A rental firm lends automation equipment to machine shops by the week. It needs a pneumatic three-jaw parallel gripper for robots and loaders, to centre and hold round work from outside or inside. Units come back dirty and knocked about, from cells with coolant mist and grinding dust. The firm's own workshop must be able to open them and change the seals with ordinary tools. Regreasing, and feeding clean air at up to 0.5 bar against dust, must need no dismantling.

The gripper must fit the firm's stock:
- Mounting: three points on a 59 mm circle, 120° apart, for M5 bolts from the jaw side or M6 from the robot side. Two 4 mm pins sit on the same circle, 100° and 260° from the first point.
- Air: M8 × 1 fittings at the side, or M5 in the mounting face.
- Fingers: two M5 screws 9.5 mm apart on each jaw, with 8 mm centring sleeves.
- Sensing: standard T-slot cylinder switches.

| Target | Value |
|---|---|
| Volume | 1,000 a year |
| Travel | 6 mm per jaw |
| Total grip at 6 bar, 20 mm above the finger seats | 687 N outward, 618 N inward |
| Workpiece | 3 kg at rest; friction 0.1, safety factor 2 |
| Load on one jaw, at rest | 800 N along the gripper's axis; 30 N m about the jaw's travel, 20 N m about the cross axis, 25 N m about a line through the jaw parallel to the gripper's axis |
| Air supply | 3 to 8 bar |
| Time to open or close | 0.1 s at most |
| Jaw play along its travel | 0.05 mm at most |
| Size, jaws open | within 90 mm diameter, 75 mm high |
| Mass | 800 g at most |
| Making cost | 300 euros at most |

**Design reasoning**

**What the jaws have to do**

1. **Load cases.** Inward grip governs the payload: 618 N × 0.1 / 2 = 31 N, against 29 N for 3 kg. The hardest load on a guide is 30 N m about the jaw's travel, because a jaw is narrow. Eight bar sets the pressure loads.

**One piston, three jaws**

2. **A central piston with a wedge.** Three radial cylinders would each need 229 N / 0.6 N/mm² = 382 mm², a 22 mm bore, and still a linkage to make them centre. One piston on the axis drives all three jaws through one rigid wedge, so they move together in both directions.

3. **Bore 40 mm.** The full face gives 1,257 mm² × 0.6 = 754 N and opens the jaws. The rod side, less a 12.465 mm stem, gives 681 N and closes them. A 32 mm bore gives 483 N, too little for the grip below. A 50 mm bore would leave 0.75 mm beside the housing screw holes.

4. **Wedge angle 34° from the axis.** With friction of 0.1 (5.7°) on hooks and guides and 35 N of seal drag, outward grip at the jaws is (754 − 35) × (1/tan 39.7° − 0.1) = 794 N. Inward it is 713 N. At 40° the outward grip drops to 630 N and misses. At 28° the piston needs 11.3 mm of stroke instead of 8.9 mm, which costs height and air.

5. **Hooks that push and pull.** Plain ramps with return springs would grip in one direction only. Each wedge arm is therefore a T-rail, 9 mm wide and 3 mm thick at the head, in a sloping T-slot in the jaw. Engagement is least with the jaws shut, about 2.4 mm along the lips. At 8 bar closing, each hook pulls 303 N along the axis, or 303 / sin 34° = 541 N square to the ramp. Over 3.8 × 2.4 mm that is about 60 MPa, against a yield of some 590 MPa even in the jaw's core. Wear under grease is to be tested.

**Guides that survive a knock**

6. **Plain T-slots.** The 30 N m acts over about 14 mm between shoulder and sole, so 2.1 kN. Rolling guides would put that on a few balls, and a knocked finger dents their track. They also cost more. A sliding foot 16.5 mm wide still has about 21 mm of shoulder in the slot when fully open.

7. **Two housings in two alloys.** A single block would need the strong alloy throughout and would bury the stem guide at the far end of the cylinder. I split the body 36 mm above the base. The lower housing is a cup in 6061-T6; the upper one carries the slots and is 7075-T6. In steel, their 450 g or so would become 1.3 kg, past the mass limit. For an even load of 2.1 kN, 5 mm from its middle, the slot's side wall, 6 mm at its narrowest and 21 mm long, sees 2,100 × 5 / 126 + 2,100 / 126 = 100 MPa. The R0.5 root and uneven contact raise this several times, which 6061 would not bear.

8. **Jaw play.** The hook has 0.02 mm of play square to its ramp, and the coated guide 0.02 mm in height. Along the travel that is 0.02/cos 34° + 0.02 × tan 34° = 0.038 mm. With the jaws open, the hooks bear about 21 mm above the middle of the 12 mm stem guide and 17 mm from its axis. The stem's 0.01 mm there can tilt a hook by 0.01 × 21 / 6 = 0.035 mm along the travel, of which the hook's drop takes back 0.01 × 17 / 6 × tan 34° = 0.019 mm. The sum, 0.054 mm, misses the limit of 0.05 mm; hooks, feet and stem must be matched more closely. This is why jaw feet and hook ramps are ground.

**Air, dirt and sensing**

9. **Stops.** The piston's foot meets the cylinder floor and its boss meets the upper housing. These two stops limit all three jaws, so no adjustment is needed after service.

10. **Air ways.** The left port enters under the piston. The right port climbs a riser to the joint face, then drops through a 2 mm drilling into the room above the piston. It comes out in a mouth widened to 42 mm, so the seal never crosses the hole. At 145 mm/s of piston speed, 1,135 mm² × 145 / 3.14 mm² = 52 m/s in that drilling, well below the speed of sound. Both ports branch to M5 threads in the base.

11. **Dirt.** A stainless cover closes the chamber, and a nose on each jaw stays 0.2 mm under its edge when open. Two upper M8 × 1 ports lead to the wedge chamber, one for sealing air and one for grease. Set screws close them when unused. How well this keeps out coolant mist and grinding dust is to be tested.

12. **Sensing without wires.** Two bonded neodymium half rings in the piston work switches in three outside grooves, through the aluminium wall. The gripper has no cable of its own; hoses go to the side ports or are left out on a plate with air passages.

**Making 1,000 a year**

A casting die would have to be paid for by few housings, and the bores and slots would still need machining. Everything is cut from bar or sheet.

- Lower housing: turned and bored, milled, drilled, hard anodised.
- Upper housing: spigot and stem guide turned in one chucking, for concentricity; three T-slots milled in one clamping; hard anodised.
- Jaws, 16MnCr5: milled, case-hardened below the finger pad, ground on guides and sleeve seats, blackened.
- Wedge, stainless 420: turned, hooks milled, hardened, ground on stem and ramps. The ramps lie open to the wheel.
- Piston, 6061-T6: turned, with grooves and stem seat in one chucking.
- Cover, stainless 304: laser-cut from 1 mm sheet and countersunk.
- Bought: screws, dowel, set screws, magnets, a double piloted check valve, two X-rings and three O-rings, all seals in nitrile for oil and coolant.

**Assembly and service**

1. Fit the stem seal and housing ring to the upper housing. Lower the wedge in from the top until it lies on the chamber floor, 2.2 mm below its working place.
2. Grease the slots and slide in the jaws; their lips pass over the sunk hooks. Push the stem up, and the hooks enter and drive the jaws out to their places.
3. Fit seal, stem ring and magnets to the piston. Screw it to the stem from below with one M6 screw and thread locker.
4. Press the dowel into the lower housing, add the riser ring and plug the base ports. Join the housings with six M4 × 40 screws at 2 N m. Each gives roughly 2 / (0.2 × 0.004) = 2,500 N, against 1.0 kN of air load at 8 bar and 2.4 kN from three jaws on the whole joint.
5. Fit the cover with three M3 screws and close the upper ports. Test for leaks, stroke and force with the check valve in the air lines, and pack it with the gripper.

For seals, start with the jaws empty: shut off the air and empty both sides of the piston through the check valve's hand vent. Then take the gripper off the robot and work backwards. Hexagon keys and a screwdriver do it.

**Check against the brief**

| Target | Verdict |
|---|---|
| Volume | Not shown; the processes need no casting or forging tools, but machine hours for 1,000 a year must be worked out |
| Travel | Met, 6 mm |
| Grip | To be tested; estimated at 710 N outward and 660 N inward, 20 mm above the seats |
| 3 kg workpiece | To be tested with the grip |
| Jaw loads | Not shown; the slot root is the weak spot and must be strengthened before the test |
| 3 to 8 bar | To be tested for leaks and free running |
| 0.1 s | To be tested; 61 ms at 145 mm/s |
| Play 0.05 mm | Missed on paper; 0.038 mm worked out for hook and guide, 0.054 mm with the stem tilted. Closer matching is needed, then a test |
| Size | Met, 81.7 mm diameter with jaws open, 64.1 mm high, within 90 and 75 mm |
| Mass | Met, about 0.7 kg of 0.8 kg |
| Stock interfaces | Met: M5 or M6 on 59 mm, 4 mm pins at 100° and 260°, M8 × 1 and M5 air, M5 finger threads 9.5 mm apart in 8 mm seats, switch slots with a 5.2 mm throat |
| Service, grease, sealing air | Met for access; whether grease from one port reaches all three guides is to be tested |
| Cost | Not costed, and the check valve comes on top; both must be priced against the 300 euros before release; sliding guides, bar stock, catalogue seals and 7075 in one housing only serve it |

Still open:
- **Slot root.** I estimate its local peak under 30 N m at about the yield of 7075, some 500 MPa. That leaves no reserve: the root needs a larger radius than 0.5 mm, with the jaw's foot cut to suit, or the buyer must be asked for a lower moment. A proof test follows.
- **Grease.** If friction rises to 0.15, the estimated grip falls to 595 and 567 N, below target, and the inward hold to 28 N, too little for 3 kg. Unless tests on dirty units rule this out, the wedge needs a smaller angle and the piston a longer stroke. Longer fingers also cost grip.
- **Loss of air.** There is no spring or lock, so the grip lasts only as long as the air, and a 3 kg workpiece could then fall on someone. Each gripper is therefore supplied with a double piloted check valve, with a hand vent for service, which goes in the air lines close to its ports and shuts the air in when the supply fails. Before any gripper is hired out, tests must show how long the valve holds a workpiece with the air cut and that the jaws still move in 0.1 s. Like the hoses, it is outside the model, and the size and mass above are without it.
- **Upper ports.** Only 0.65 mm of wall separates a port thread from the open bolt seat. It has to hold 0.5 bar of air at one port and the pressure of greasing at the other, which is still to be tested, and the threads are set with sealant, not tightened hard.

design.py (build123d, millimetres) builds the pieces and their assembly, and ends with product, the parts list, where each made piece names the folder of its shop programs. Its other words: bodies: what moves as one, the first standing still; joins: how the copies of a body hold; joints: a tree, each at 0 in the pose drawn; stops: copies that meet at the end of a range; loops: pins that close a linkage; order: each copy with the way it comes from, and how far; show: about six seconds of the product at work; stands: false if it is held, hung or bolted down; mounted: what a wall, door or bench holds; along: threaded on before the wire is fixed; yearly: how many are made in a year; spec: the ratings, loads, sizes and flows of such a product; aside: pushed off its place meanwhile; drives: what moves each axis; tools: tool points with their payload.

FILE: design.py
"""Pneumatic three-jaw centric gripper, size 40: double-acting, wedge-driven, with T-slot guides."""
from math import cos, hypot, pi, radians, sin, tan

from build123d import *


# Both housings have their port flat toward their own +X
BODY_D = 74
FLAT_R = 34
LOWER_H = 36
UPPER_H = 26.5
EDGE = 0.3
BODY_TURN = -30
JAW_ANGLES = (300, 60, 180)
SCALLOP_ANGLES = (0, 120, 240)
FLAT_ANGLES = (0, *JAW_ANGLES)
SCALLOP_R = 38
SCALLOP_WAIST = 22.3
SCALLOP_DEPTH = 12.5
LEDGE_Z = UPPER_H - SCALLOP_DEPTH
LEDGE_EDGE_GAP = 3.2  # a ledge's chamfer ends this far from the wall

# Threads: pitch and tap drill
PITCH = {3: 0.5, 4: 0.7, 5: 0.8, 6: 1, 8: 1}
CORE = {3: 2.5, 4: 3.3, 5: 4.2, 6: 5.1, 8: 7}
DRILL_POINT = 140
THREAD_MOUTH = 0.2
REAM_STOCK = 0.2
REAM_RUNOUT = 1

# Mounting face: M5 ISO 4762 bolts from above, or M6 from below, and two 4 H8 holes for ISO 8734 pins
MOUNT_R = 29.5
MOUNT_HOLE_D = 5.5
MOUNT_SEAT_D = 9.5
MOUNT_SEAT_DEPTH = 5
MOUNT_M = 6
MOUNT_THREAD = 12
MOUNT_DRILLED = 15
PIN_D = 4
PIN_DEPTH = 6
PIN_ANGLES = (100, 260)

# One groove under each jaw, for standard T-slot cylinder switches: a throat of 5.2, and 6.5 x 4.5 behind two flat lips
SENSOR_R = 28.2
SENSOR_D = 6.5
SENSOR_THROAT = 5.2
SENSOR_LIP = 3.5
SENSOR_SLOT_H = 4.5  # from the lips to two ledges, which are squared out of the round floor for the switch to lie on
SENSOR_EDGE = 0.15
SENSOR_END_Z = 9.6

# Air ports: M8 x 1 to ISO 261, tapped straight into the flat. In a working port, a push-in fitting seals on the flat with its ring.
# The two upper ports, for sealing air to 0.5 bar and for grease, take a set screw or a fitting that is sealed in its thread.
PORT_Y = 9.4
PORT_Z = 13.8
PORT_M = 8
PORT_THREAD = 7.5
PLUG_Z = 9.2
DUCT_D = 2.5
OPEN_DUCT_END = 15  # from the opening port to the room under the piston
OPEN_DUCT_DROP = 2  # so that it comes out under the rim of the piston at rest
PLUG_DUCT_END = 8.5  # sealing air and grease to the wedge chamber
RISER_X = 24  # from the closing port up to the joint face
PORT_DRILLED = FLAT_R - RISER_X
RISER_POCKET_D = 6
RISER_POCKET_DEPTH = 1.15
FEED_D = 2  # from the riser's pocket down into the room over the piston
FEED_ANGLE = 45  # it comes out in the wide mouth, above the track of the piston seal
FEED_DEPTH = 10.5
BASE_PORT_M = 5  # both working ports again in the base, M5 to ISO 16030, for fittings or hoseless supply
BASE_PORT_THREAD = 7

# Drive. At 6 bar, with 35 N of seal drag and a friction of 0.1 on hooks and guides,
# the jaws give 710 N opening and 660 N closing in all, 20 above their pads.
JAW_STROKE = 6
WEDGE_ANGLE = 34  # from the axis
RATIO = tan(radians(WEDGE_ANGLE))
PISTON_STROKE = JAW_STROKE / RATIO
BORE_D = 40
MOUTH_D = 42  # wider than the bore, so that the piston seal passes the feed hole untouched
MOUTH_DEPTH = 7
LEAD_ANGLE = 30  # of the lead-ins that seals pass
LEAD = 0.8
SPIGOT_D = MOUTH_D - 0.1  # the hard coats take half of this play
SPIGOT_H = 4.5
SPIGOT_GROOVE_D = 39.6
SPIGOT_GROOVE_Z = -2.3
RING_GROOVE_W = 2  # for O-rings of 1.5 cord
GUIDE_D = 12.5
STEM_PLAY = 0.035  # the stem is ground to match its guide; the hard coat leaves 0.01 of this
STEM_GROOVE_D = 15.6  # for an X-ring AS568-014: squeezed 13 %, and closed in by 2.5 % round its outside
STEM_GROOVE_W = 2.2
STEM_GROOVE_Z = -1.3

# Housing screws, tightened to 2 N m, and dowel
SCREW_M = 4
SCREW_L = 40
SCREW_R = 28
SCREW_ANGLES = [jaw + side for jaw in JAW_ANGLES for side in (-21, 21)]
SCREW_HOLE_D = 4.5
SCREW_SEAT_D = 8
SCREW_SEAT_DEPTH = 4.5
SCREW_THREAD = 10
SCREW_DRILLED = 12.2
DOWEL_L = 10
DOWEL_ANGLE = PIN_ANGLES[0]
DOWEL_SLIP_D = 4.02  # F7, in the upper housing
DOWEL_SLIP_DEPTH = DOWEL_L - PIN_DEPTH + 0.5

# T-slots and wedge chamber
NECK_W = 9.6
NECK_H = 4.5
FOOT_W = 16.5
FOOT_H = 7.1
ROOT_R = 0.5  # in the four corners of the foot, and in those of the hooks and their slots
SLOT_Z = UPPER_H - NECK_H - FOOT_H
CHAMBER_D = 20
POCKET_END = 21.5  # room for a hook under each T-slot
POCKET_CORNER = 3.5

# Jaw: x from the gripper's axis with the jaw shut, z from its sole
GUIDE_PLAY = 0.045  # in width and height of the foot, which is ground to match its slot; the hard coat leaves 0.02 of this
JAW_NECK_W = NECK_W - 0.25
JAW_FOOT_W = FOOT_W - GUIDE_PLAY
JAW_FOOT_H = FOOT_H - GUIDE_PLAY
JAW_H = 13.2
JAW_EDGE = 0.25
FOOT_EDGE = ROOT_R
PAD_X = 15.5
NOSE_X = 8.9  # the nose runs under the cover and keeps the slot shut
NOSE_H = 11.3
HEEL_X = 6.5
HEEL_LEAD = 0.6  # lead-in to the T-slot
FINGER_PITCH = 9.5
PAD_MIDDLE = (PAD_X + FLAT_R) / 2
FINGER_XS = [PAD_MIDDLE + side * FINGER_PITCH / 2 for side in (-1, 1)]
SLEEVE_D = 8  # H8 seats for centring sleeves, ground
SLEEVE_DEPTH = 2
FINGER_M = 5
FINGER_THREAD = 6
FINGER_DRILLED = 8
TARGET_M = 3  # holes for switch targets
TARGET_Y = 4.6
TARGET_Z = 3.5
TARGET_THREAD = 5
TARGET_DRILLED = 6.5

# Hook and its slot: depths are square to the ramp
RAMP_X = 16.2  # where the jaw's ramp meets its sole
HOOK_W = 9
HOOK_T = 3
HOOK_PLAY = 0.02  # the hook's ramp is ground to match the hardened slot
HOOK_SLOT_W = 10.4
LIP_T = 2.5
LIP_GAP = 5.2
WEB_W = 4
WEB_H = LIP_T + 0.5
# With the piston off, the wedge sinks to the chamber's floor. A jaw's lips then pass over the hook, and its ramp stops on the hook's lead-in.
HOOK_STOP = 0.3  # so far the sunk hook stands over the jaw's sole
LIP_RAISE = 0.5  # so far over the sole the lips end
HOOK_LEAD = 0.8  # height of the lead-in, at 45 degrees; it holds the lips off the flanges until the hook is in

# Piston: z from the face that meets the cylinder's floor
PISTON_D = 39.6
PISTON_H = 14
PISTON_FOOT_D = 18
PISTON_CONE_D = 28
PISTON_DISC_Z = 5
PISTON_BOSS_D = 20
PISTON_BOSS_H = 0.5
SEAL_GROOVE_D = 35.6  # squeezes the stretched ring by 15 %
SEAL_GROOVE_W = 3.2
SEAL_Z = 7.8
MAGNET_GROOVE_D = 32
MAGNET_GROOVE_W = 2.1
MAGNET_Z = 11.45
SOCKET_DEPTH = 4  # the stem's seat
SOCKET_GROOVE_D = GUIDE_D + 2.4
SOCKET_RING_Z = PISTON_H - SOCKET_DEPTH / 2 + 0.1
PISTON_SCREW_M = 6  # tightened to 6 N m
PISTON_SCREW_L = 12
PISTON_HOLE_D = 6.6
PISTON_SEAT_D = 11
PISTON_SEAT_DEPTH = 6.2

# Cover
COVER_T = 1
COVER_LONG_R = PAD_X - 0.4
COVER_SHORT_R = 18.5
COVER_CORNER = 3
COVER_SCREW_R = 14.6
COVER_SINK_D = 6.3
COVER_HOLE_D = 4.9
COVER_M = 3
COVER_SCREW_L = 6
COVER_THREAD = 6.5
COVER_DRILLED = 8.5
HEAD_RELIEF_D = 5.1  # the screws' heads reach through the cover

# Heights over the base, jaws shut
TOP_Z = LOWER_H + UPPER_H
JAW_Z = LOWER_H + SLOT_Z + GUIDE_PLAY / 2
FLOOR_Z = LOWER_H - SPIGOT_H - PISTON_STROKE - PISTON_H

# Wedge: z from the underside of its head
HOOK_ANGLES = [a - JAW_ANGLES[0] for a in JAW_ANGLES]
WEDGE_D = 38
WEDGE_H = 7.5
WEDGE_WAIST_R = 12
WEDGE_Z = TOP_Z - 0.2 - PISTON_STROKE - WEDGE_H  # open, it stays 0.2 under the cover
CHAMBER_Z = SLOT_Z + HOOK_STOP - WEDGE_H  # the floor of its chamber, over the joint face
HOOK_X = RAMP_X + (JAW_Z - WEDGE_Z) * RATIO - HOOK_PLAY / 2 / cos(radians(WEDGE_ANGLE))
LEAD_X = HOOK_X - (WEDGE_H - HOOK_LEAD) * RATIO
STEM_D = GUIDE_D - STEM_PLAY
STEM_L = WEDGE_Z - (FLOOR_Z + PISTON_H - SOCKET_DEPTH)
RELIEF_D = GUIDE_D - 0.6  # run-out for the grinding wheel
RELIEF_W = 2
STEM_THREAD = 10.5
STEM_DRILLED = 13.5

# Bought parts
PLUG_L = 6
PLUG_KEY = 4
PLUG_SUNK = 0.1
MAGNET_D = 39
MAGNET_T = 2
SET_SCREW_L = 5
SET_SCREW_SUNK = 0.3
RING_CORD = 1.5
SLOT_TURNS = (135, 40, 52)  # where the screws come to rest when they are tight
PLUG_TURNS = (15, 40)

FROM_START = (Align.MIN, Align.CENTER)
FROM_BELOW = (Align.CENTER, Align.MIN)
STANDING = (Align.CENTER, Align.CENTER, Align.MIN)
HANGING = (Align.CENTER, Align.CENTER, Align.MAX)
LEAD_SIDE = LEAD * tan(radians(LEAD_ANGLE))


def polar(radius, angle):
    return radius * cos(radians(angle)), radius * sin(radians(angle))


def facing(angle, radius, z=0):
    """An upright plane at that radius which looks outward; its y is the body's z."""
    return Plane(origin=(*polar(radius, angle), z), x_dir=(*polar(1, angle + 90), 0), z_dir=(*polar(1, angle), 0))


def underside(points, z=0):
    """Places on a face that looks down."""
    return [Location((x, y, z), (180, 0, 0)) for x, y in points]


def ramp_section(x, angle=0):
    """The plane across a hook whose ramp meets z = 0 at radius x; its y is the depth under the ramp."""
    lean = radians(WEDGE_ANGLE)
    return Plane(origin=(*polar(x, angle), 0), x_dir=(*polar(1, angle + 90), 0), z_dir=(*polar(-sin(lean), angle), cos(lean)))


def drill(d, depth):
    """A blind hole with its drill point, as a tool to subtract; it runs from z = 0 down."""
    with BuildPart(mode=Mode.PRIVATE) as hole:
        with BuildSketch(Plane.XZ):
            Polygon((0, 0), (0, -depth - d / 2 / tan(radians(DRILL_POINT / 2))), (d / 2, -depth), (d / 2, 0), align=None)
        revolve(axis=Axis.Z)
    return hole.part


def tapped(m, thread, drilled):
    """A blind tapped hole, as a tool to subtract."""
    with BuildPart(mode=Mode.PRIVATE) as hole:
        add(drill(CORE[m], drilled))
        Cylinder(m / 2, thread, align=HANGING)
        Cone(m / 2, m / 2 + THREAD_MOUTH, THREAD_MOUTH, align=HANGING)
    return hole.part


def pin_hole(d=PIN_D, depth=PIN_DEPTH):
    """A blind reamed hole for a dowel pin, as a tool to subtract."""
    with BuildPart(mode=Mode.PRIVATE) as hole:
        add(drill(PIN_D - REAM_STOCK, depth + REAM_RUNOUT))
        Cylinder(d / 2, depth, align=HANGING)
        Cone(d / 2, d / 2 + EDGE, EDGE, align=HANGING)
    return hole.part


def body_outline():
    with BuildSketch(mode=Mode.PRIVATE) as outline:
        Circle(BODY_D / 2)
        with Locations([Rot(0, 0, a) * Pos(FLAT_R, 0) for a in FLAT_ANGLES]):
            Rectangle(BODY_D, BODY_D, align=FROM_START, mode=Mode.SUBTRACT)
    return outline.sketch


def arms_outline():
    """Three arms, with scallops between them."""
    with BuildSketch(mode=Mode.PRIVATE) as outline:
        add(body_outline())
        with PolarLocations(SCALLOP_WAIST + SCALLOP_R, 3):
            Circle(SCALLOP_R, mode=Mode.SUBTRACT)
        chamfer(outline.vertices(), EDGE)
    return outline.sketch


def mouth_edges(housing, width):
    """The edges of the openings of that width in the flats under the jaws."""
    flats = [facing(angle, FLAT_R) for angle in JAW_ANGLES]
    return [edge for edge in housing.edges() for flat in flats
            if all(abs(p.Z) < 0.001 and abs(p.X) < width / 2 + EDGE for p in map(flat.to_local_coords, edge.positions([0, 0.5, 1])))]


def sensor_grooves():
    with BuildSketch(mode=Mode.PRIVATE) as grooves:
        with PolarLocations(SENSOR_R, 3, JAW_ANGLES[0]):
            Circle(SENSOR_D / 2)
            Rectangle(BODY_D / 2 - SENSOR_R, SENSOR_THROAT, align=FROM_START)
        with PolarLocations(FLAT_R - SENSOR_LIP - SENSOR_SLOT_H, 3, JAW_ANGLES[0]):
            Rectangle(SENSOR_SLOT_H, SENSOR_D, align=FROM_START)
    return grooves.sketch


MOUNT_HOLES = [polar(MOUNT_R, a) for a in SCALLOP_ANGLES]
SCREW_HOLES = [polar(SCREW_R, a) for a in SCREW_ANGLES]
PIN_HOLES = [polar(MOUNT_R, a) for a in PIN_ANGLES]
DOWEL_HOLE = polar(MOUNT_R, DOWEL_ANGLE)
COVER_HOLES = [polar(COVER_SCREW_R, a) for a in SCALLOP_ANGLES]
BASE_PORTS = [(RISER_X, -PORT_Y), (RISER_X, PORT_Y)]
RISER = BASE_PORTS[1]
FEED_START = (*RISER, LOWER_H - RISER_POCKET_DEPTH)
FEED_WAY = (*(-v / hypot(*RISER) * sin(radians(FEED_ANGLE)) for v in RISER), -cos(radians(FEED_ANGLE)))
BORE_TOP_Z = LOWER_H - MOUTH_DEPTH - (MOUTH_D - BORE_D) / 2 / tan(radians(LEAD_ANGLE))


def make_lower_housing():
    with BuildPart() as housing:
        extrude(body_outline(), amount=LOWER_H)
        chamfer(housing.edges().filter_by(Plane.XY), EDGE)
        extrude(sensor_grooves(), amount=LOWER_H, mode=Mode.SUBTRACT)
        chamfer(mouth_edges(housing, SENSOR_D), SENSOR_EDGE)
        # cylinder
        with BuildSketch(Plane.XZ):
            Polygon((0, FLOOR_Z), (BORE_D / 2, FLOOR_Z), (BORE_D / 2, BORE_TOP_Z), (MOUTH_D / 2, LOWER_H - MOUTH_DEPTH),
                    (MOUTH_D / 2, LOWER_H - LEAD), (MOUTH_D / 2 + LEAD_SIDE, LOWER_H), (0, LOWER_H), align=None)
        revolve(axis=Axis.Z, mode=Mode.SUBTRACT)
        # mounting holes, pin holes and housing screws
        with Locations(underside(MOUNT_HOLES)):
            add(tapped(MOUNT_M, MOUNT_THREAD, MOUNT_DRILLED), mode=Mode.SUBTRACT)
        with Locations([(x, y, LOWER_H) for x, y in MOUNT_HOLES]):
            add(drill(MOUNT_HOLE_D, LOWER_H - MOUNT_DRILLED + 1), mode=Mode.SUBTRACT)
        with Locations(underside(PIN_HOLES)):
            add(pin_hole(), mode=Mode.SUBTRACT)
        with Locations((*DOWEL_HOLE, LOWER_H)):
            add(pin_hole(), mode=Mode.SUBTRACT)
        with Locations(underside(SCREW_HOLES)):
            CounterBoreHole(SCREW_HOLE_D / 2, SCREW_SEAT_D / 2, SCREW_SEAT_DEPTH)
        # working ports: the left one opens the jaws, the right one closes them
        with Locations(facing(0, FLAT_R, PORT_Z)):
            with Locations((-PORT_Y, 0), (PORT_Y, 0)):
                add(tapped(PORT_M, PORT_THREAD, PORT_DRILLED), mode=Mode.SUBTRACT)
            with Locations((-PORT_Y, -OPEN_DUCT_DROP)):
                Hole(DUCT_D / 2, FLAT_R - OPEN_DUCT_END)
        # base ports, riser and feed
        with Locations(underside(BASE_PORTS)):
            add(tapped(BASE_PORT_M, BASE_PORT_THREAD, PORT_Z), mode=Mode.SUBTRACT)
        with Locations((*RISER, LOWER_H)):
            CounterBoreHole(DUCT_D / 2, RISER_POCKET_D / 2, RISER_POCKET_DEPTH, LOWER_H - PORT_Z)
        with Locations(Plane(origin=FEED_START, z_dir=-Vector(FEED_WAY))):
            Hole(FEED_D / 2, FEED_DEPTH)
    return housing.part


def make_upper_housing():
    """Its origin is the middle of the joint face."""
    with BuildPart() as housing:
        extrude(body_outline(), amount=LEDGE_Z)
        chamfer(housing.edges().filter_by(Plane.XY), EDGE)
        # the arms, on a part of the ledge that has no chamfer
        with BuildSketch(Plane.XY.offset(LEDGE_Z - EDGE)):
            add(body_outline())
            with PolarLocations(SCALLOP_WAIST + SCALLOP_R, 3):
                Circle(SCALLOP_R - LEDGE_EDGE_GAP, mode=Mode.SUBTRACT)
        extrude(amount=EDGE)
        with BuildSketch(Plane.XY.offset(LEDGE_Z)):
            add(arms_outline())
        extrude(amount=SCALLOP_DEPTH)
        chamfer(housing.edges().group_by(Axis.Z)[-1], EDGE)
        # spigot with its O-ring groove
        with BuildSketch(Plane.XZ):
            Polygon((0, 0), (0, -SPIGOT_H), (SPIGOT_D / 2 - EDGE, -SPIGOT_H), (SPIGOT_D / 2, EDGE - SPIGOT_H), (SPIGOT_D / 2, 0), align=None)
            with Locations((SPIGOT_GROOVE_D / 2, SPIGOT_GROOVE_Z)):
                Rectangle(SPIGOT_D, RING_GROOVE_W, align=FROM_START, mode=Mode.SUBTRACT)
        revolve(axis=Axis.Z)
        # stem guide with its seal groove, and the wedge chamber
        with BuildSketch(Plane.XZ):
            Polygon((0, -SPIGOT_H), (GUIDE_D / 2 + EDGE, -SPIGOT_H), (GUIDE_D / 2, EDGE - SPIGOT_H), (GUIDE_D / 2, CHAMBER_Z - EDGE),
                    (GUIDE_D / 2 + EDGE, CHAMBER_Z), (CHAMBER_D / 2, CHAMBER_Z), (CHAMBER_D / 2, UPPER_H), (0, UPPER_H), align=None)
            with Locations((0, STEM_GROOVE_Z)):
                Rectangle(STEM_GROOVE_D / 2, STEM_GROOVE_W, align=FROM_START)
        revolve(axis=Axis.Z, mode=Mode.SUBTRACT)
        with BuildSketch(Plane.XY.offset(CHAMBER_Z)):
            with PolarLocations(0, 3, JAW_ANGLES[0]):
                RectangleRounded(POCKET_END, NECK_W, POCKET_CORNER, align=FROM_START)
        extrude(amount=UPPER_H, mode=Mode.SUBTRACT)
        # T-slots
        for angle in JAW_ANGLES:
            with BuildSketch(facing(angle, 0, SLOT_Z)):
                RectangleRounded(FOOT_W, FOOT_H, ROOT_R, align=FROM_BELOW)
                Rectangle(NECK_W, FOOT_H + NECK_H, align=FROM_BELOW)
            extrude(amount=BODY_D / 2, mode=Mode.SUBTRACT)
        chamfer(mouth_edges(housing, FOOT_W), EDGE)
        # sensor grooves, which end in ball-ended pockets
        extrude(sensor_grooves(), amount=SENSOR_END_Z, mode=Mode.SUBTRACT)
        for angle in JAW_ANGLES:
            with BuildSketch(Plane.XY.offset(SENSOR_END_Z).rotated((0, 0, angle))):
                with Locations((SENSOR_R + SENSOR_D, 0)):
                    SlotCenterToCenter(2 * SENSOR_D, SENSOR_D)
                split(bisect_by=Plane.XZ)
            revolve(axis=Axis((0, 0, SENSOR_END_Z), (*polar(1, angle), 0)), mode=Mode.SUBTRACT)
            with Locations(facing(angle, FLAT_R, SENSOR_END_Z)):
                Hole(SENSOR_D / 2, SENSOR_LIP + SENSOR_SLOT_H)
        chamfer(mouth_edges(housing, SENSOR_D), SENSOR_EDGE)
        # mounting holes; the seat on the port side opens through the flat
        with Locations([(x, y, LEDGE_Z) for x, y in MOUNT_HOLES]):
            CounterBoreHole(MOUNT_HOLE_D / 2, MOUNT_SEAT_D / 2, MOUNT_SEAT_DEPTH)
        with BuildSketch(Plane.XY.offset(LEDGE_Z)):
            with Locations(MOUNT_HOLES[0]):
                Rectangle(MOUNT_SEAT_D, MOUNT_SEAT_D, align=FROM_START)
        extrude(amount=-MOUNT_SEAT_DEPTH, mode=Mode.SUBTRACT)
        chamfer(housing.edges().sort_by_distance((FLAT_R, 0, LEDGE_Z - MOUNT_SEAT_DEPTH))[0], EDGE)
        # housing screws and dowel
        with Locations(underside(SCREW_HOLES)):
            add(tapped(SCREW_M, SCREW_THREAD, SCREW_DRILLED), mode=Mode.SUBTRACT)
        with Locations(underside([DOWEL_HOLE])):
            add(pin_hole(DOWEL_SLIP_D, DOWEL_SLIP_DEPTH), mode=Mode.SUBTRACT)
        # cover screws
        with Locations([(x, y, UPPER_H) for x, y in COVER_HOLES]):
            add(tapped(COVER_M, COVER_THREAD, COVER_DRILLED), mode=Mode.SUBTRACT)
            CounterSinkHole(COVER_M / 2, HEAD_RELIEF_D / 2, COVER_THREAD, 90)
        # ports for sealing air and grease
        with Locations(facing(0, FLAT_R, PLUG_Z)), Locations((-PORT_Y, 0), (PORT_Y, 0)):
            add(tapped(PORT_M, PORT_THREAD, PORT_DRILLED), mode=Mode.SUBTRACT)
            add(drill(DUCT_D, FLAT_R - PLUG_DUCT_END), mode=Mode.SUBTRACT)
    return housing.part


def make_jaw():
    with BuildPart() as jaw:
        with BuildSketch(Plane.YZ.offset(HEEL_X)) as section:
            Rectangle(JAW_FOOT_W, JAW_FOOT_H, align=FROM_BELOW)
            chamfer(section.vertices(), FOOT_EDGE)
            Rectangle(JAW_NECK_W, JAW_H, align=FROM_BELOW)
        extrude(amount=FLAT_R - HEEL_X)
        with BuildSketch() as outline:
            with Locations((HEEL_X, 0)):
                Rectangle(FLAT_R - HEEL_X, JAW_FOOT_W, align=FROM_START)
            chamfer(outline.vertices().group_by(Axis.X)[0], HEEL_LEAD)
        extrude(amount=JAW_H, mode=Mode.INTERSECT)
        # steps down to the nose and to the heel
        with BuildSketch(Plane.XZ):
            Polygon((HEEL_X - HEEL_LEAD, JAW_FOOT_H - 2 * HEEL_LEAD), (HEEL_X + HEEL_LEAD, JAW_FOOT_H), (NOSE_X, JAW_FOOT_H), (NOSE_X, NOSE_H),
                    (PAD_X, NOSE_H), (PAD_X, JAW_H), (0, JAW_H), align=None)
        extrude(amount=JAW_FOOT_W, both=True, mode=Mode.SUBTRACT)
        chamfer(jaw.edges().group_by(Axis.Z)[-1], JAW_EDGE)
        # sloping T-slot for the hook
        with BuildSketch(ramp_section(RAMP_X)):
            RectangleRounded(HOOK_SLOT_W, HOOK_T + HOOK_PLAY, ROOT_R, align=FROM_BELOW)
            Rectangle(LIP_GAP, HOOK_T + HOOK_PLAY + LIP_T, align=FROM_BELOW)
            with Locations((0, HOOK_T + HOOK_PLAY + LIP_T)):
                Rectangle(2 * JAW_FOOT_W, JAW_H, align=FROM_BELOW)
        extrude(amount=2 * JAW_H, both=True, mode=Mode.SUBTRACT)
        Box(RAMP_X - HOOK_T / 2, HOOK_SLOT_W, LIP_RAISE, align=(Align.MIN, Align.CENTER, Align.MIN), mode=Mode.SUBTRACT)
        # finger threads under their sleeve seats
        with Locations([(x, 0, JAW_H) for x in FINGER_XS]):
            Hole(SLEEVE_D / 2, SLEEVE_DEPTH)
            with Locations((0, 0, -SLEEVE_DEPTH)):
                add(tapped(FINGER_M, FINGER_THREAD, FINGER_DRILLED), mode=Mode.SUBTRACT)
        with Locations(facing(0, FLAT_R, TARGET_Z)), Locations((-TARGET_Y, 0), (TARGET_Y, 0)):
            add(tapped(TARGET_M, TARGET_THREAD, TARGET_DRILLED), mode=Mode.SUBTRACT)
    return jaw.part


def make_wedge():
    """Three sloping T-hooks on a stem"""
    with BuildPart() as wedge:
        with BuildSketch() as star:
            with PolarLocations(0, 3):
                Rectangle(WEDGE_D, HOOK_W, align=FROM_START)
            fillet(star.vertices().sort_by_distance((0, 0, 0))[:3], WEDGE_WAIST_R)
            Circle(WEDGE_D / 2, mode=Mode.INTERSECT)
        extrude(amount=WEDGE_H)
        # each arm gets its ramp, a groove on both sides for the jaw's lips, and its lead-in
        for angle in HOOK_ANGLES:
            with BuildSketch(ramp_section(HOOK_X, angle)):
                Rectangle(2 * HOOK_W, WEDGE_H, align=(Align.CENTER, Align.MAX))
                with Locations([(side * (WEB_W + HOOK_W) / 2, HOOK_T) for side in (-1, 1)]):
                    RectangleRounded(HOOK_W, WEB_H, ROOT_R, align=FROM_BELOW)
            extrude(amount=2 * WEDGE_H, both=True, mode=Mode.SUBTRACT)
            with BuildSketch(Plane.XZ.rotated((0, 0, angle))):
                with Locations((LEAD_X, WEDGE_H)):
                    RegularPolygon(HOOK_LEAD, 4)
            extrude(amount=HOOK_W, both=True, mode=Mode.SUBTRACT)
        with BuildSketch(Plane.XZ):
            Polygon((0, 0), (0, -STEM_L), (STEM_D / 2 - LEAD_SIDE, -STEM_L), (STEM_D / 2, LEAD - STEM_L),
                    (STEM_D / 2, -RELIEF_W), (RELIEF_D / 2, -RELIEF_W), (RELIEF_D / 2, 0), align=None)
        revolve(axis=Axis.Z)
        with Locations(underside([(0, 0)], -STEM_L)):
            add(tapped(PISTON_SCREW_M, STEM_THREAD, STEM_DRILLED), mode=Mode.SUBTRACT)
    return wedge.part


def make_piston():
    """Its foot and its boss are the stops of the stroke"""
    rim, crown, seat = PISTON_D / 2, PISTON_H - PISTON_BOSS_H, PISTON_H - SOCKET_DEPTH
    with BuildPart() as piston:
        with BuildSketch(Plane.XZ):
            Polygon((PISTON_SEAT_D / 2, 0), (PISTON_FOOT_D / 2, 0), (PISTON_CONE_D / 2, PISTON_DISC_Z), (rim - EDGE, PISTON_DISC_Z),
                    (rim, PISTON_DISC_Z + EDGE), (rim, crown - EDGE), (rim - EDGE, crown), (PISTON_BOSS_D / 2 + PISTON_BOSS_H, crown),
                    (PISTON_BOSS_D / 2, PISTON_H), (GUIDE_D / 2 + EDGE, PISTON_H), (GUIDE_D / 2, PISTON_H - EDGE), (GUIDE_D / 2, seat),
                    (PISTON_HOLE_D / 2, seat), (PISTON_HOLE_D / 2, PISTON_SEAT_DEPTH), (PISTON_SEAT_D / 2, PISTON_SEAT_DEPTH), align=None)
            with Locations((SEAL_GROOVE_D / 2, SEAL_Z)):
                Rectangle(rim, SEAL_GROOVE_W, align=FROM_START, mode=Mode.SUBTRACT)
            with Locations((MAGNET_GROOVE_D / 2, MAGNET_Z)):
                Rectangle(rim, MAGNET_GROOVE_W, align=FROM_START, mode=Mode.SUBTRACT)
            with Locations((0, SOCKET_RING_Z)):
                Rectangle(SOCKET_GROOVE_D / 2, RING_GROOVE_W, align=FROM_START, mode=Mode.SUBTRACT)
        revolve(axis=Axis.Z)
    return piston.part


def cover_outline():
    with BuildSketch(mode=Mode.PRIVATE) as outline:
        RegularPolygon(COVER_LONG_R, 3, major_radius=False)
        RegularPolygon(COVER_SHORT_R, 3, major_radius=False, rotation=60, mode=Mode.INTERSECT)
        fillet(outline.vertices(), COVER_CORNER)
    return outline.sketch


def make_cover():
    with BuildPart() as cover:
        extrude(cover_outline(), amount=COVER_T)
        with Locations([(x, y, COVER_T) for x, y in COVER_HOLES]):
            CounterSinkHole(COVER_HOLE_D / 2, COVER_SINK_D / 2, counter_sink_angle=90)
    return cover.part


def socket_screw(m, length, head_d, key):
    """ISO 4762"""
    with BuildPart() as screw:
        Cylinder(head_d / 2, m, align=STANDING)
        Cylinder(m / 2, length, align=HANGING)
        ends = screw.edges().filter_by(GeomType.CIRCLE).sort_by(Axis.Z)
        chamfer([ends[0], ends[-1]], m / 10)
        with BuildSketch(Plane.XY.offset(m)):
            RegularPolygon(key / 2, 6, major_radius=False)
        extrude(amount=-0.55 * m, mode=Mode.SUBTRACT)
    return screw.part


def make_housing_screw():
    return socket_screw(SCREW_M, SCREW_L, head_d=7, key=3)


def make_piston_screw():
    return socket_screw(PISTON_SCREW_M, PISTON_SCREW_L, head_d=10, key=5)


def make_cover_screw(head_d=5.6, slot_w=0.8, slot_depth=0.8):
    """DIN 963; its origin is the middle of the head's top."""
    with BuildPart() as screw:
        with BuildSketch(Plane.XZ):
            Polygon((0, 0), (0, -COVER_SCREW_L), (COVER_M / 2 - EDGE, -COVER_SCREW_L), (COVER_M / 2, EDGE - COVER_SCREW_L),
                    (COVER_M / 2, (COVER_M - COVER_SINK_D) / 2), (head_d / 2, (head_d - COVER_SINK_D) / 2), (head_d / 2, 0), align=None)
        revolve(axis=Axis.Z)
        Box(2 * head_d, slot_w, slot_depth, align=HANGING, mode=Mode.SUBTRACT)
    return screw.part


def set_screw(m, length, key, socket_depth, socket_sink_d):
    """ISO 4026; its origin is the middle of the end with the socket."""
    with BuildPart() as screw:
        Cylinder(m / 2, length, align=HANGING)
        chamfer(screw.edges().filter_by(GeomType.CIRCLE), PITCH[m] / 2)
        with BuildSketch():
            RegularPolygon(key / 2, 6, major_radius=False)
        extrude(amount=-socket_depth, mode=Mode.SUBTRACT)
        CounterSinkHole(key / 4, socket_sink_d / 2, socket_depth, 120)
    return screw.part


def make_plug():
    return set_screw(PORT_M, PLUG_L, PLUG_KEY, socket_depth=3, socket_sink_d=5.8)


def make_base_plug():
    return set_screw(BASE_PORT_M, SET_SCREW_L, key=2.5, socket_depth=2, socket_sink_d=3)


def make_dowel():
    """ISO 8734"""
    with BuildPart() as dowel:
        Cylinder(PIN_D / 2, DOWEL_L, align=STANDING)
        chamfer(dowel.edges().filter_by(GeomType.CIRCLE), PIN_D / 10)
    return dowel.part


def make_magnet(glue_line=0.05, split_gap=0.4):
    with BuildPart() as shell:
        with BuildSketch():
            Circle(MAGNET_D / 2)
            Circle(MAGNET_GROOVE_D / 2 + glue_line, mode=Mode.SUBTRACT)
            split(bisect_by=Plane.YZ.offset(split_gap / 2))
        extrude(amount=MAGNET_T / 2, both=True)
    return shell.part


def o_ring(bore):
    with BuildPart() as ring:
        Torus((bore + RING_CORD) / 2, RING_CORD / 2)
    return ring.part


def x_ring(inner_d, outer_d, cord):
    """A four-lipped ring, drawn unsqueezed midway between those two diameters."""
    with BuildPart() as ring:
        with BuildSketch(Plane.XZ):
            with Locations(((inner_d + outer_d) / 4, 0)):
                Rectangle(0.76 * cord, 0.76 * cord)
                with GridLocations(0.56 * cord, 0.56 * cord, 2, 2):
                    Circle(0.22 * cord)
        revolve(axis=Axis.Z)
    return ring.part


def make_housing_ring():
    return o_ring(39)


def make_socket_ring():
    return o_ring(12)


def make_riser_ring():
    return o_ring(3)


def make_piston_seal():
    return x_ring(SEAL_GROOVE_D, BORE_D, 2.62)


def make_stem_seal():
    return x_ring(STEM_D, STEM_GROOVE_D, 1.78)


BODY = Rot(0, 0, BODY_TURN)
FLIP = Rot(180, 0, 0)

if __name__ == "__main__":
    jaw, magnet, plug = make_jaw(), make_magnet(), make_plug()
    housing_screw, cover_screw, base_plug = make_housing_screw(), make_cover_screw(), make_base_plug()
    plug_seats = [BODY * facing(0, FLAT_R - PLUG_SUNK, LOWER_H + PLUG_Z).location * Pos(y, 0) for y in (-PORT_Y, PORT_Y)]
    assembly = Compound(children=[
        BODY * make_lower_housing(),  # Lower housing-1
        BODY * Pos(0, 0, LOWER_H) * make_upper_housing(),  # Upper housing-1
        *[BODY * Rot(0, 0, a) * Pos(0, 0, JAW_Z) * jaw for a in JAW_ANGLES],  # Jaw
        BODY * Rot(0, 0, JAW_ANGLES[0]) * Pos(0, 0, WEDGE_Z) * make_wedge(),  # Wedge-1
        Pos(0, 0, FLOOR_Z) * make_piston(),  # Piston-1
        BODY * Pos(0, 0, TOP_Z) * make_cover(),  # Cover-1
        *[BODY * Pos(x, y, TOP_Z + COVER_T) * Rot(0, 0, a) * cover_screw for (x, y), a in zip(COVER_HOLES, SLOT_TURNS)],  # Cover screw
        *[BODY * place * housing_screw for place in underside(SCREW_HOLES, SCREW_SEAT_DEPTH)],  # Housing screw
        Pos(0, 0, FLOOR_Z + PISTON_SEAT_DEPTH) * FLIP * make_piston_screw(),  # Piston screw-1
        BODY * Pos(*DOWEL_HOLE, LOWER_H - PIN_DEPTH) * make_dowel(),  # Dowel-1
        *[seat * Rot(0, 0, a) * plug for seat, a in zip(plug_seats, PLUG_TURNS)],  # Plug
        *[BODY * place * base_plug for place in underside(BASE_PORTS, SET_SCREW_SUNK)],  # Base plug
        *[Pos(0, 0, FLOOR_Z + MAGNET_Z) * Rot(0, 0, a) * magnet for a in (0, 180)],  # Magnet
        Pos(0, 0, FLOOR_Z + SEAL_Z) * make_piston_seal(),  # Piston seal-1
        Pos(0, 0, LOWER_H + STEM_GROOVE_Z) * make_stem_seal(),  # Stem seal-1
        Pos(0, 0, FLOOR_Z + SOCKET_RING_Z) * make_socket_ring(),  # Socket ring-1
        Pos(0, 0, LOWER_H + SPIGOT_GROOVE_Z) * make_housing_ring(),  # Housing ring-1
        BODY * Pos(*RISER, LOWER_H - RISER_POCKET_DEPTH / 2) * make_riser_ring(),  # Riser ring-1
    ])


def placed(x, y, z):
    """A point or direction of the housings, in the product's frame."""
    return list(Vector(x, y, z).rotate(Axis.Z, BODY_TURN))


def radial(angle, radius=1, z=0):
    return placed(*polar(radius, angle), z)


def thread(m, start, end, male=False):
    return {"male": male, "d": m, "pitch": PITCH[m], "from": start, "to": end}


def thrust(bar, rod_d=0):
    return round(bar / 10 * pi / 4 * (BORE_D ** 2 - rod_d ** 2))


UP, DOWN = [0, 0, 1], [0, 0, -1]
JAWS = list(enumerate(JAW_ANGLES, 1))
WEDGE_SINK = WEDGE_Z - LOWER_H - CHAMBER_Z  # from its place down to the chamber's floor
JAW_PARKED = WEDGE_SINK * RATIO + (HOOK_LEAD - HOOK_STOP) * (1 - RATIO)  # so far inside its place, a jaw stops on the sunk hook
HOOK_Z = (WEDGE_Z + WEDGE_H - JAW_Z) / 2  # the middle of what is engaged with the jaws shut, over the sole
GUIDE_Z, PAD_Z = JAW_Z + JAW_FOOT_H / 2, JAW_Z + JAW_H
ALUMINIUM = {"material": "aluminium 6061-T6", "finish": "aluminium"}
NITRILE = {"material": "rubber NBR", "finish": "black rubber"}

product = {
    "name": "Pneumatic three-jaw centric gripper, size 40",
    "yearly": 1000,
    "pieces": {
        "Lower housing": {"folder": "lower_housing", **ALUMINIUM},
        "Upper housing": {"folder": "upper_housing", "material": "aluminium 7075-T6", "finish": "aluminium"},  # its T-slots bear the jaws' moments
        "Jaw": {"folder": "jaw", "material": "case-hardening steel 16MnCr5", "finish": "blackened steel"},
        "Wedge": {"folder": "wedge", "material": "stainless steel 420", "finish": "stainless steel"},
        "Piston": {"folder": "piston", **ALUMINIUM},
        "Cover": {"folder": "cover", "material": "stainless steel 304", "finish": "stainless steel"},
        "Cover screw": {"bought": "slotted countersunk screw DIN 963 M3x6, with locking patch", "material": "steel", "finish": "zinc steel", "grams": 0.4,
                        "threads": [thread(COVER_M, [0, 0, (COVER_M - COVER_SINK_D) / 2], [0, 0, -COVER_SCREW_L], male=True)]},
        "Housing screw": {"bought": "ISO4762 M4x40"},
        "Piston screw": {"bought": "ISO4762 M6x12"},
        "Dowel": {"bought": "hardened dowel pin 4 m6 x 10, steel, ISO 8734", "material": "hardened steel, 60 HRC", "finish": "ground steel", "grams": 1},
        "Plug": {"bought": "set screw DIN 913 M8x1 x 6, hexagon socket 4", "material": "steel", "finish": "zinc steel", "grams": 1.6,
                 "threads": [thread(PORT_M, [0, 0, 0], [0, 0, -PLUG_L], male=True)]},
        "Base plug": {"bought": "ISO4026 M5x5"},
        "Magnet": {"bought": "bonded neodymium magnet, half ring 39 x 32 x 2, magnetised along", "material": "neodymium", "finish": "dark grey plastic", "grams": 2.3},
        "Piston seal": {"bought": "X-ring seal 34.59 x 2.62 NBR, AS568-126", **NITRILE, "grams": 0.8},
        "Stem seal": {"bought": "X-ring seal 12.42 x 1.78 NBR, AS568-014", **NITRILE, "grams": 0.2},
        "Socket ring": {"bought": "ORING 12x1.5", **NITRILE},
        "Housing ring": {"bought": "ORING 39x1.5", **NITRILE},
        "Riser ring": {"bought": "ORING 3x1.5", **NITRILE},
    },
    "bodies": {
        "frame": ["Lower housing-1"],
        "piston": ["Piston-1", "Wedge-1", "Piston screw-1", "Piston seal-1", "Socket ring-1", "Magnet-1", "Magnet-2"],
        **{f"jaw {n}": [f"Jaw-{n}"] for n, _ in JAWS},
    },
    "joins": [["Dowel-1", "Lower housing-1", "press"],  # m6 in H7, and shut in between two blind holes
              ["Magnet-1", "Piston-1", "glue"], ["Magnet-2", "Piston-1", "glue"],
              ["Piston screw-1", "Wedge-1", "glue"],  # thread locker
              ["Base plug-1", "Lower housing-1", "glue"], ["Base plug-2", "Lower housing-1", "glue"],  # thread sealant
              ["Plug-1", "Upper housing-1", "glue"], ["Plug-2", "Upper housing-1", "glue"]],  # thread sealant
    "joints": [
        {"name": "piston", "type": "slide", "on": "frame", "moves": "piston", "at": [0, 0, LOWER_H], "axis": UP, "range": [0, PISTON_STROKE]},
        *[{"name": f"jaw {n}", "type": "slide", "on": "frame", "moves": f"jaw {n}", "at": radial(a, FINGER_XS[0], GUIDE_Z),
           "axis": radial(a), "range": [0, JAW_STROKE]} for n, a in JAWS],
    ],
    "loops": [{"type": "slot", "between": [f"jaw {n}", "piston"], "at": radial(a, RAMP_X - HOOK_Z * RATIO - HOOK_T / 2, JAW_Z + HOOK_Z),
               "axis": radial(a + 90), "along": radial(a, -sin(radians(WEDGE_ANGLE)), cos(radians(WEDGE_ANGLE)))} for n, a in JAWS],
    "stops": [{"joint": "piston", "at": 0, "between": ["Piston-1", "Lower housing-1"]},
              {"joint": "piston", "at": PISTON_STROKE, "between": ["Piston-1", "Upper housing-1"]}],
    # Supply: air at 3 to 8 bar from an outside 5/2 valve, rated at 6 bar. There is no electric part, and so no cable.
    # The rating is that of the rod side, which closes the jaws; the full face opens them with a tenth more.
    "drives": [{"joint": "piston", "by": ["Lower housing-1", "Piston-1"], "rated": thrust(6, STEM_D), "peak": thrust(8, STEM_D), "speed": 145, "brake": False}],
    "tools": [{"on": f"Jaw-{n}", "at": radial(a, PAD_MIDDLE, PAD_Z), "payload_kg": 1} for n, a in JAWS],
    "stands": False,
    "mounted": ["Lower housing-1"],
    "order": [
        {"put": ["Upper housing-1"]},
        {"put": ["Stem seal-1"], "from": DOWN, "travel": 10},
        {"put": ["Housing ring-1"], "from": DOWN, "travel": 10},
        {"put": ["Wedge-1"], "from": UP, "travel": 50},
        # The wedge lies on the chamber's floor. One jaw after the other slides in over its hook, past its own place, until it stops on the lead-in.
        # Then the stem is pushed up, once: the three hooks enter their slots, and their ramps drive the jaws out to their places.
        *[{"put": [f"Jaw-{n}"], "path": [radial(a, -JAW_PARKED), radial(a, 35)],
           "aside": {"Wedge-1": [0, 0, -WEDGE_SINK], **{f"Jaw-{m}": radial(b, -JAW_PARKED) for m, b in JAWS if m < n}}} for n, a in JAWS],
        {"group": "piston", "steps": [
            {"put": ["Piston-1"]},
            {"put": ["Socket ring-1"], "from": UP, "travel": 10},
            {"put": ["Piston seal-1"], "from": DOWN, "travel": 15},
            {"put": ["Magnet-1"], "from": [1, 0, 0], "travel": 25},
            {"put": ["Magnet-2"], "from": [-1, 0, 0], "travel": 25}]},
        {"put": ["@piston"], "from": DOWN, "travel": 20},
        {"put": ["Piston screw-1"], "from": DOWN, "travel": 25},
        {"group": "base", "steps": [
            {"put": ["Lower housing-1"]},
            {"put": ["Dowel-1"], "from": UP, "travel": 15},
            {"put": ["Riser ring-1"], "from": UP, "travel": 10},
            {"put": ["Base plug-1", "Base plug-2"], "from": DOWN, "travel": 10}]},
        {"put": ["@base"], "from": DOWN, "travel": 40},
        {"put": [f"Housing screw-{n}" for n in range(1, 7)], "from": DOWN, "travel": 50},
        {"put": ["Cover-1"], "from": UP, "travel": 15},
        {"put": [f"Cover screw-{n}" for n in range(1, 4)], "from": UP, "travel": 15},
        {"put": ["Plug-1", "Plug-2"], "from": radial(0), "travel": 15},
    ],
    "show": [{"move": {"piston": PISTON_STROKE}, "seconds": 1.2}, {"move": {"piston": PISTON_STROKE / 3}, "seconds": 1.2},
             {"move": {"piston": PISTON_STROKE}, "seconds": 0.8}, {"move": {"piston": 0}, "seconds": 1},
             {"move": {"piston": PISTON_STROKE}, "seconds": 0.9}, {"move": {"piston": 0}, "seconds": 0.9}],
    "spec": {
        "grams": 712,
        "size": [BODY_D, None, PAD_Z],
        "mates": [["Lower housing-1", "M8x1"], ["Lower housing-1", "M5"], ["Lower housing-1", "M6"], ["Lower housing-1", f"PCD {2 * MOUNT_R:g}"],
                  ["Upper housing-1", "M8x1"], ["Jaw-1", "M5"]],
        # 687 N opening and 618 N closing at 6 bar, shared by three jaws
        "work": [{"drive": "piston", "by": "fluid", "out": f"jaw {n}", "travel": JAW_STROKE, "newtons": grip / 3, "rated": push / 3}
                 for grip, push in ((687, thrust(6)), (618, thrust(6, STEM_D))) for n, _ in JAWS],
        "loads": [{"in": "Lower housing-1", "bar": 8},
                  {"on": "Jaw-1", "newtons": 800, "way": UP, "at": radial(JAW_ANGLES[0], PAD_MIDDLE, PAD_Z)},
                  {"on": "Jaw-2", "newtons": 800, "way": DOWN, "at": radial(JAW_ANGLES[1], PAD_MIDDLE, PAD_Z)},
                  # the rated moments of 30, 20 and 25 N m, as 500 N on a finger
                  {"on": "Jaw-3", "newtons": 500, "way": radial(JAW_ANGLES[2] + 90), "at": radial(JAW_ANGLES[2], PAD_MIDDLE, GUIDE_Z + 60)},
                  {"on": "Jaw-3", "newtons": 500, "way": radial(JAW_ANGLES[2]), "at": radial(JAW_ANGLES[2], PAD_MIDDLE, GUIDE_Z + 40)},
                  {"on": "Jaw-3", "newtons": 500, "way": radial(JAW_ANGLES[2] + 90), "at": radial(JAW_ANGLES[2], PAD_MIDDLE + 50, PAD_Z)},
                  {"joint": "piston", "newtons": thrust(8)}],
        # from each working port to its side of the piston; the upper ports are plugged
        "flows": [{"of": "air", "bar": 8, "in": placed(FLAT_R - 4, -PORT_Y, PORT_Z), "out": placed(0, 17, FLOOR_Z + 2), "bore": FEED_D},
                  {"of": "air", "bar": 8, "in": placed(FLAT_R - 4, PORT_Y, PORT_Z), "out": placed(0, 15, LOWER_H - SPIGOT_H - 3), "bore": FEED_D}],
    },
}
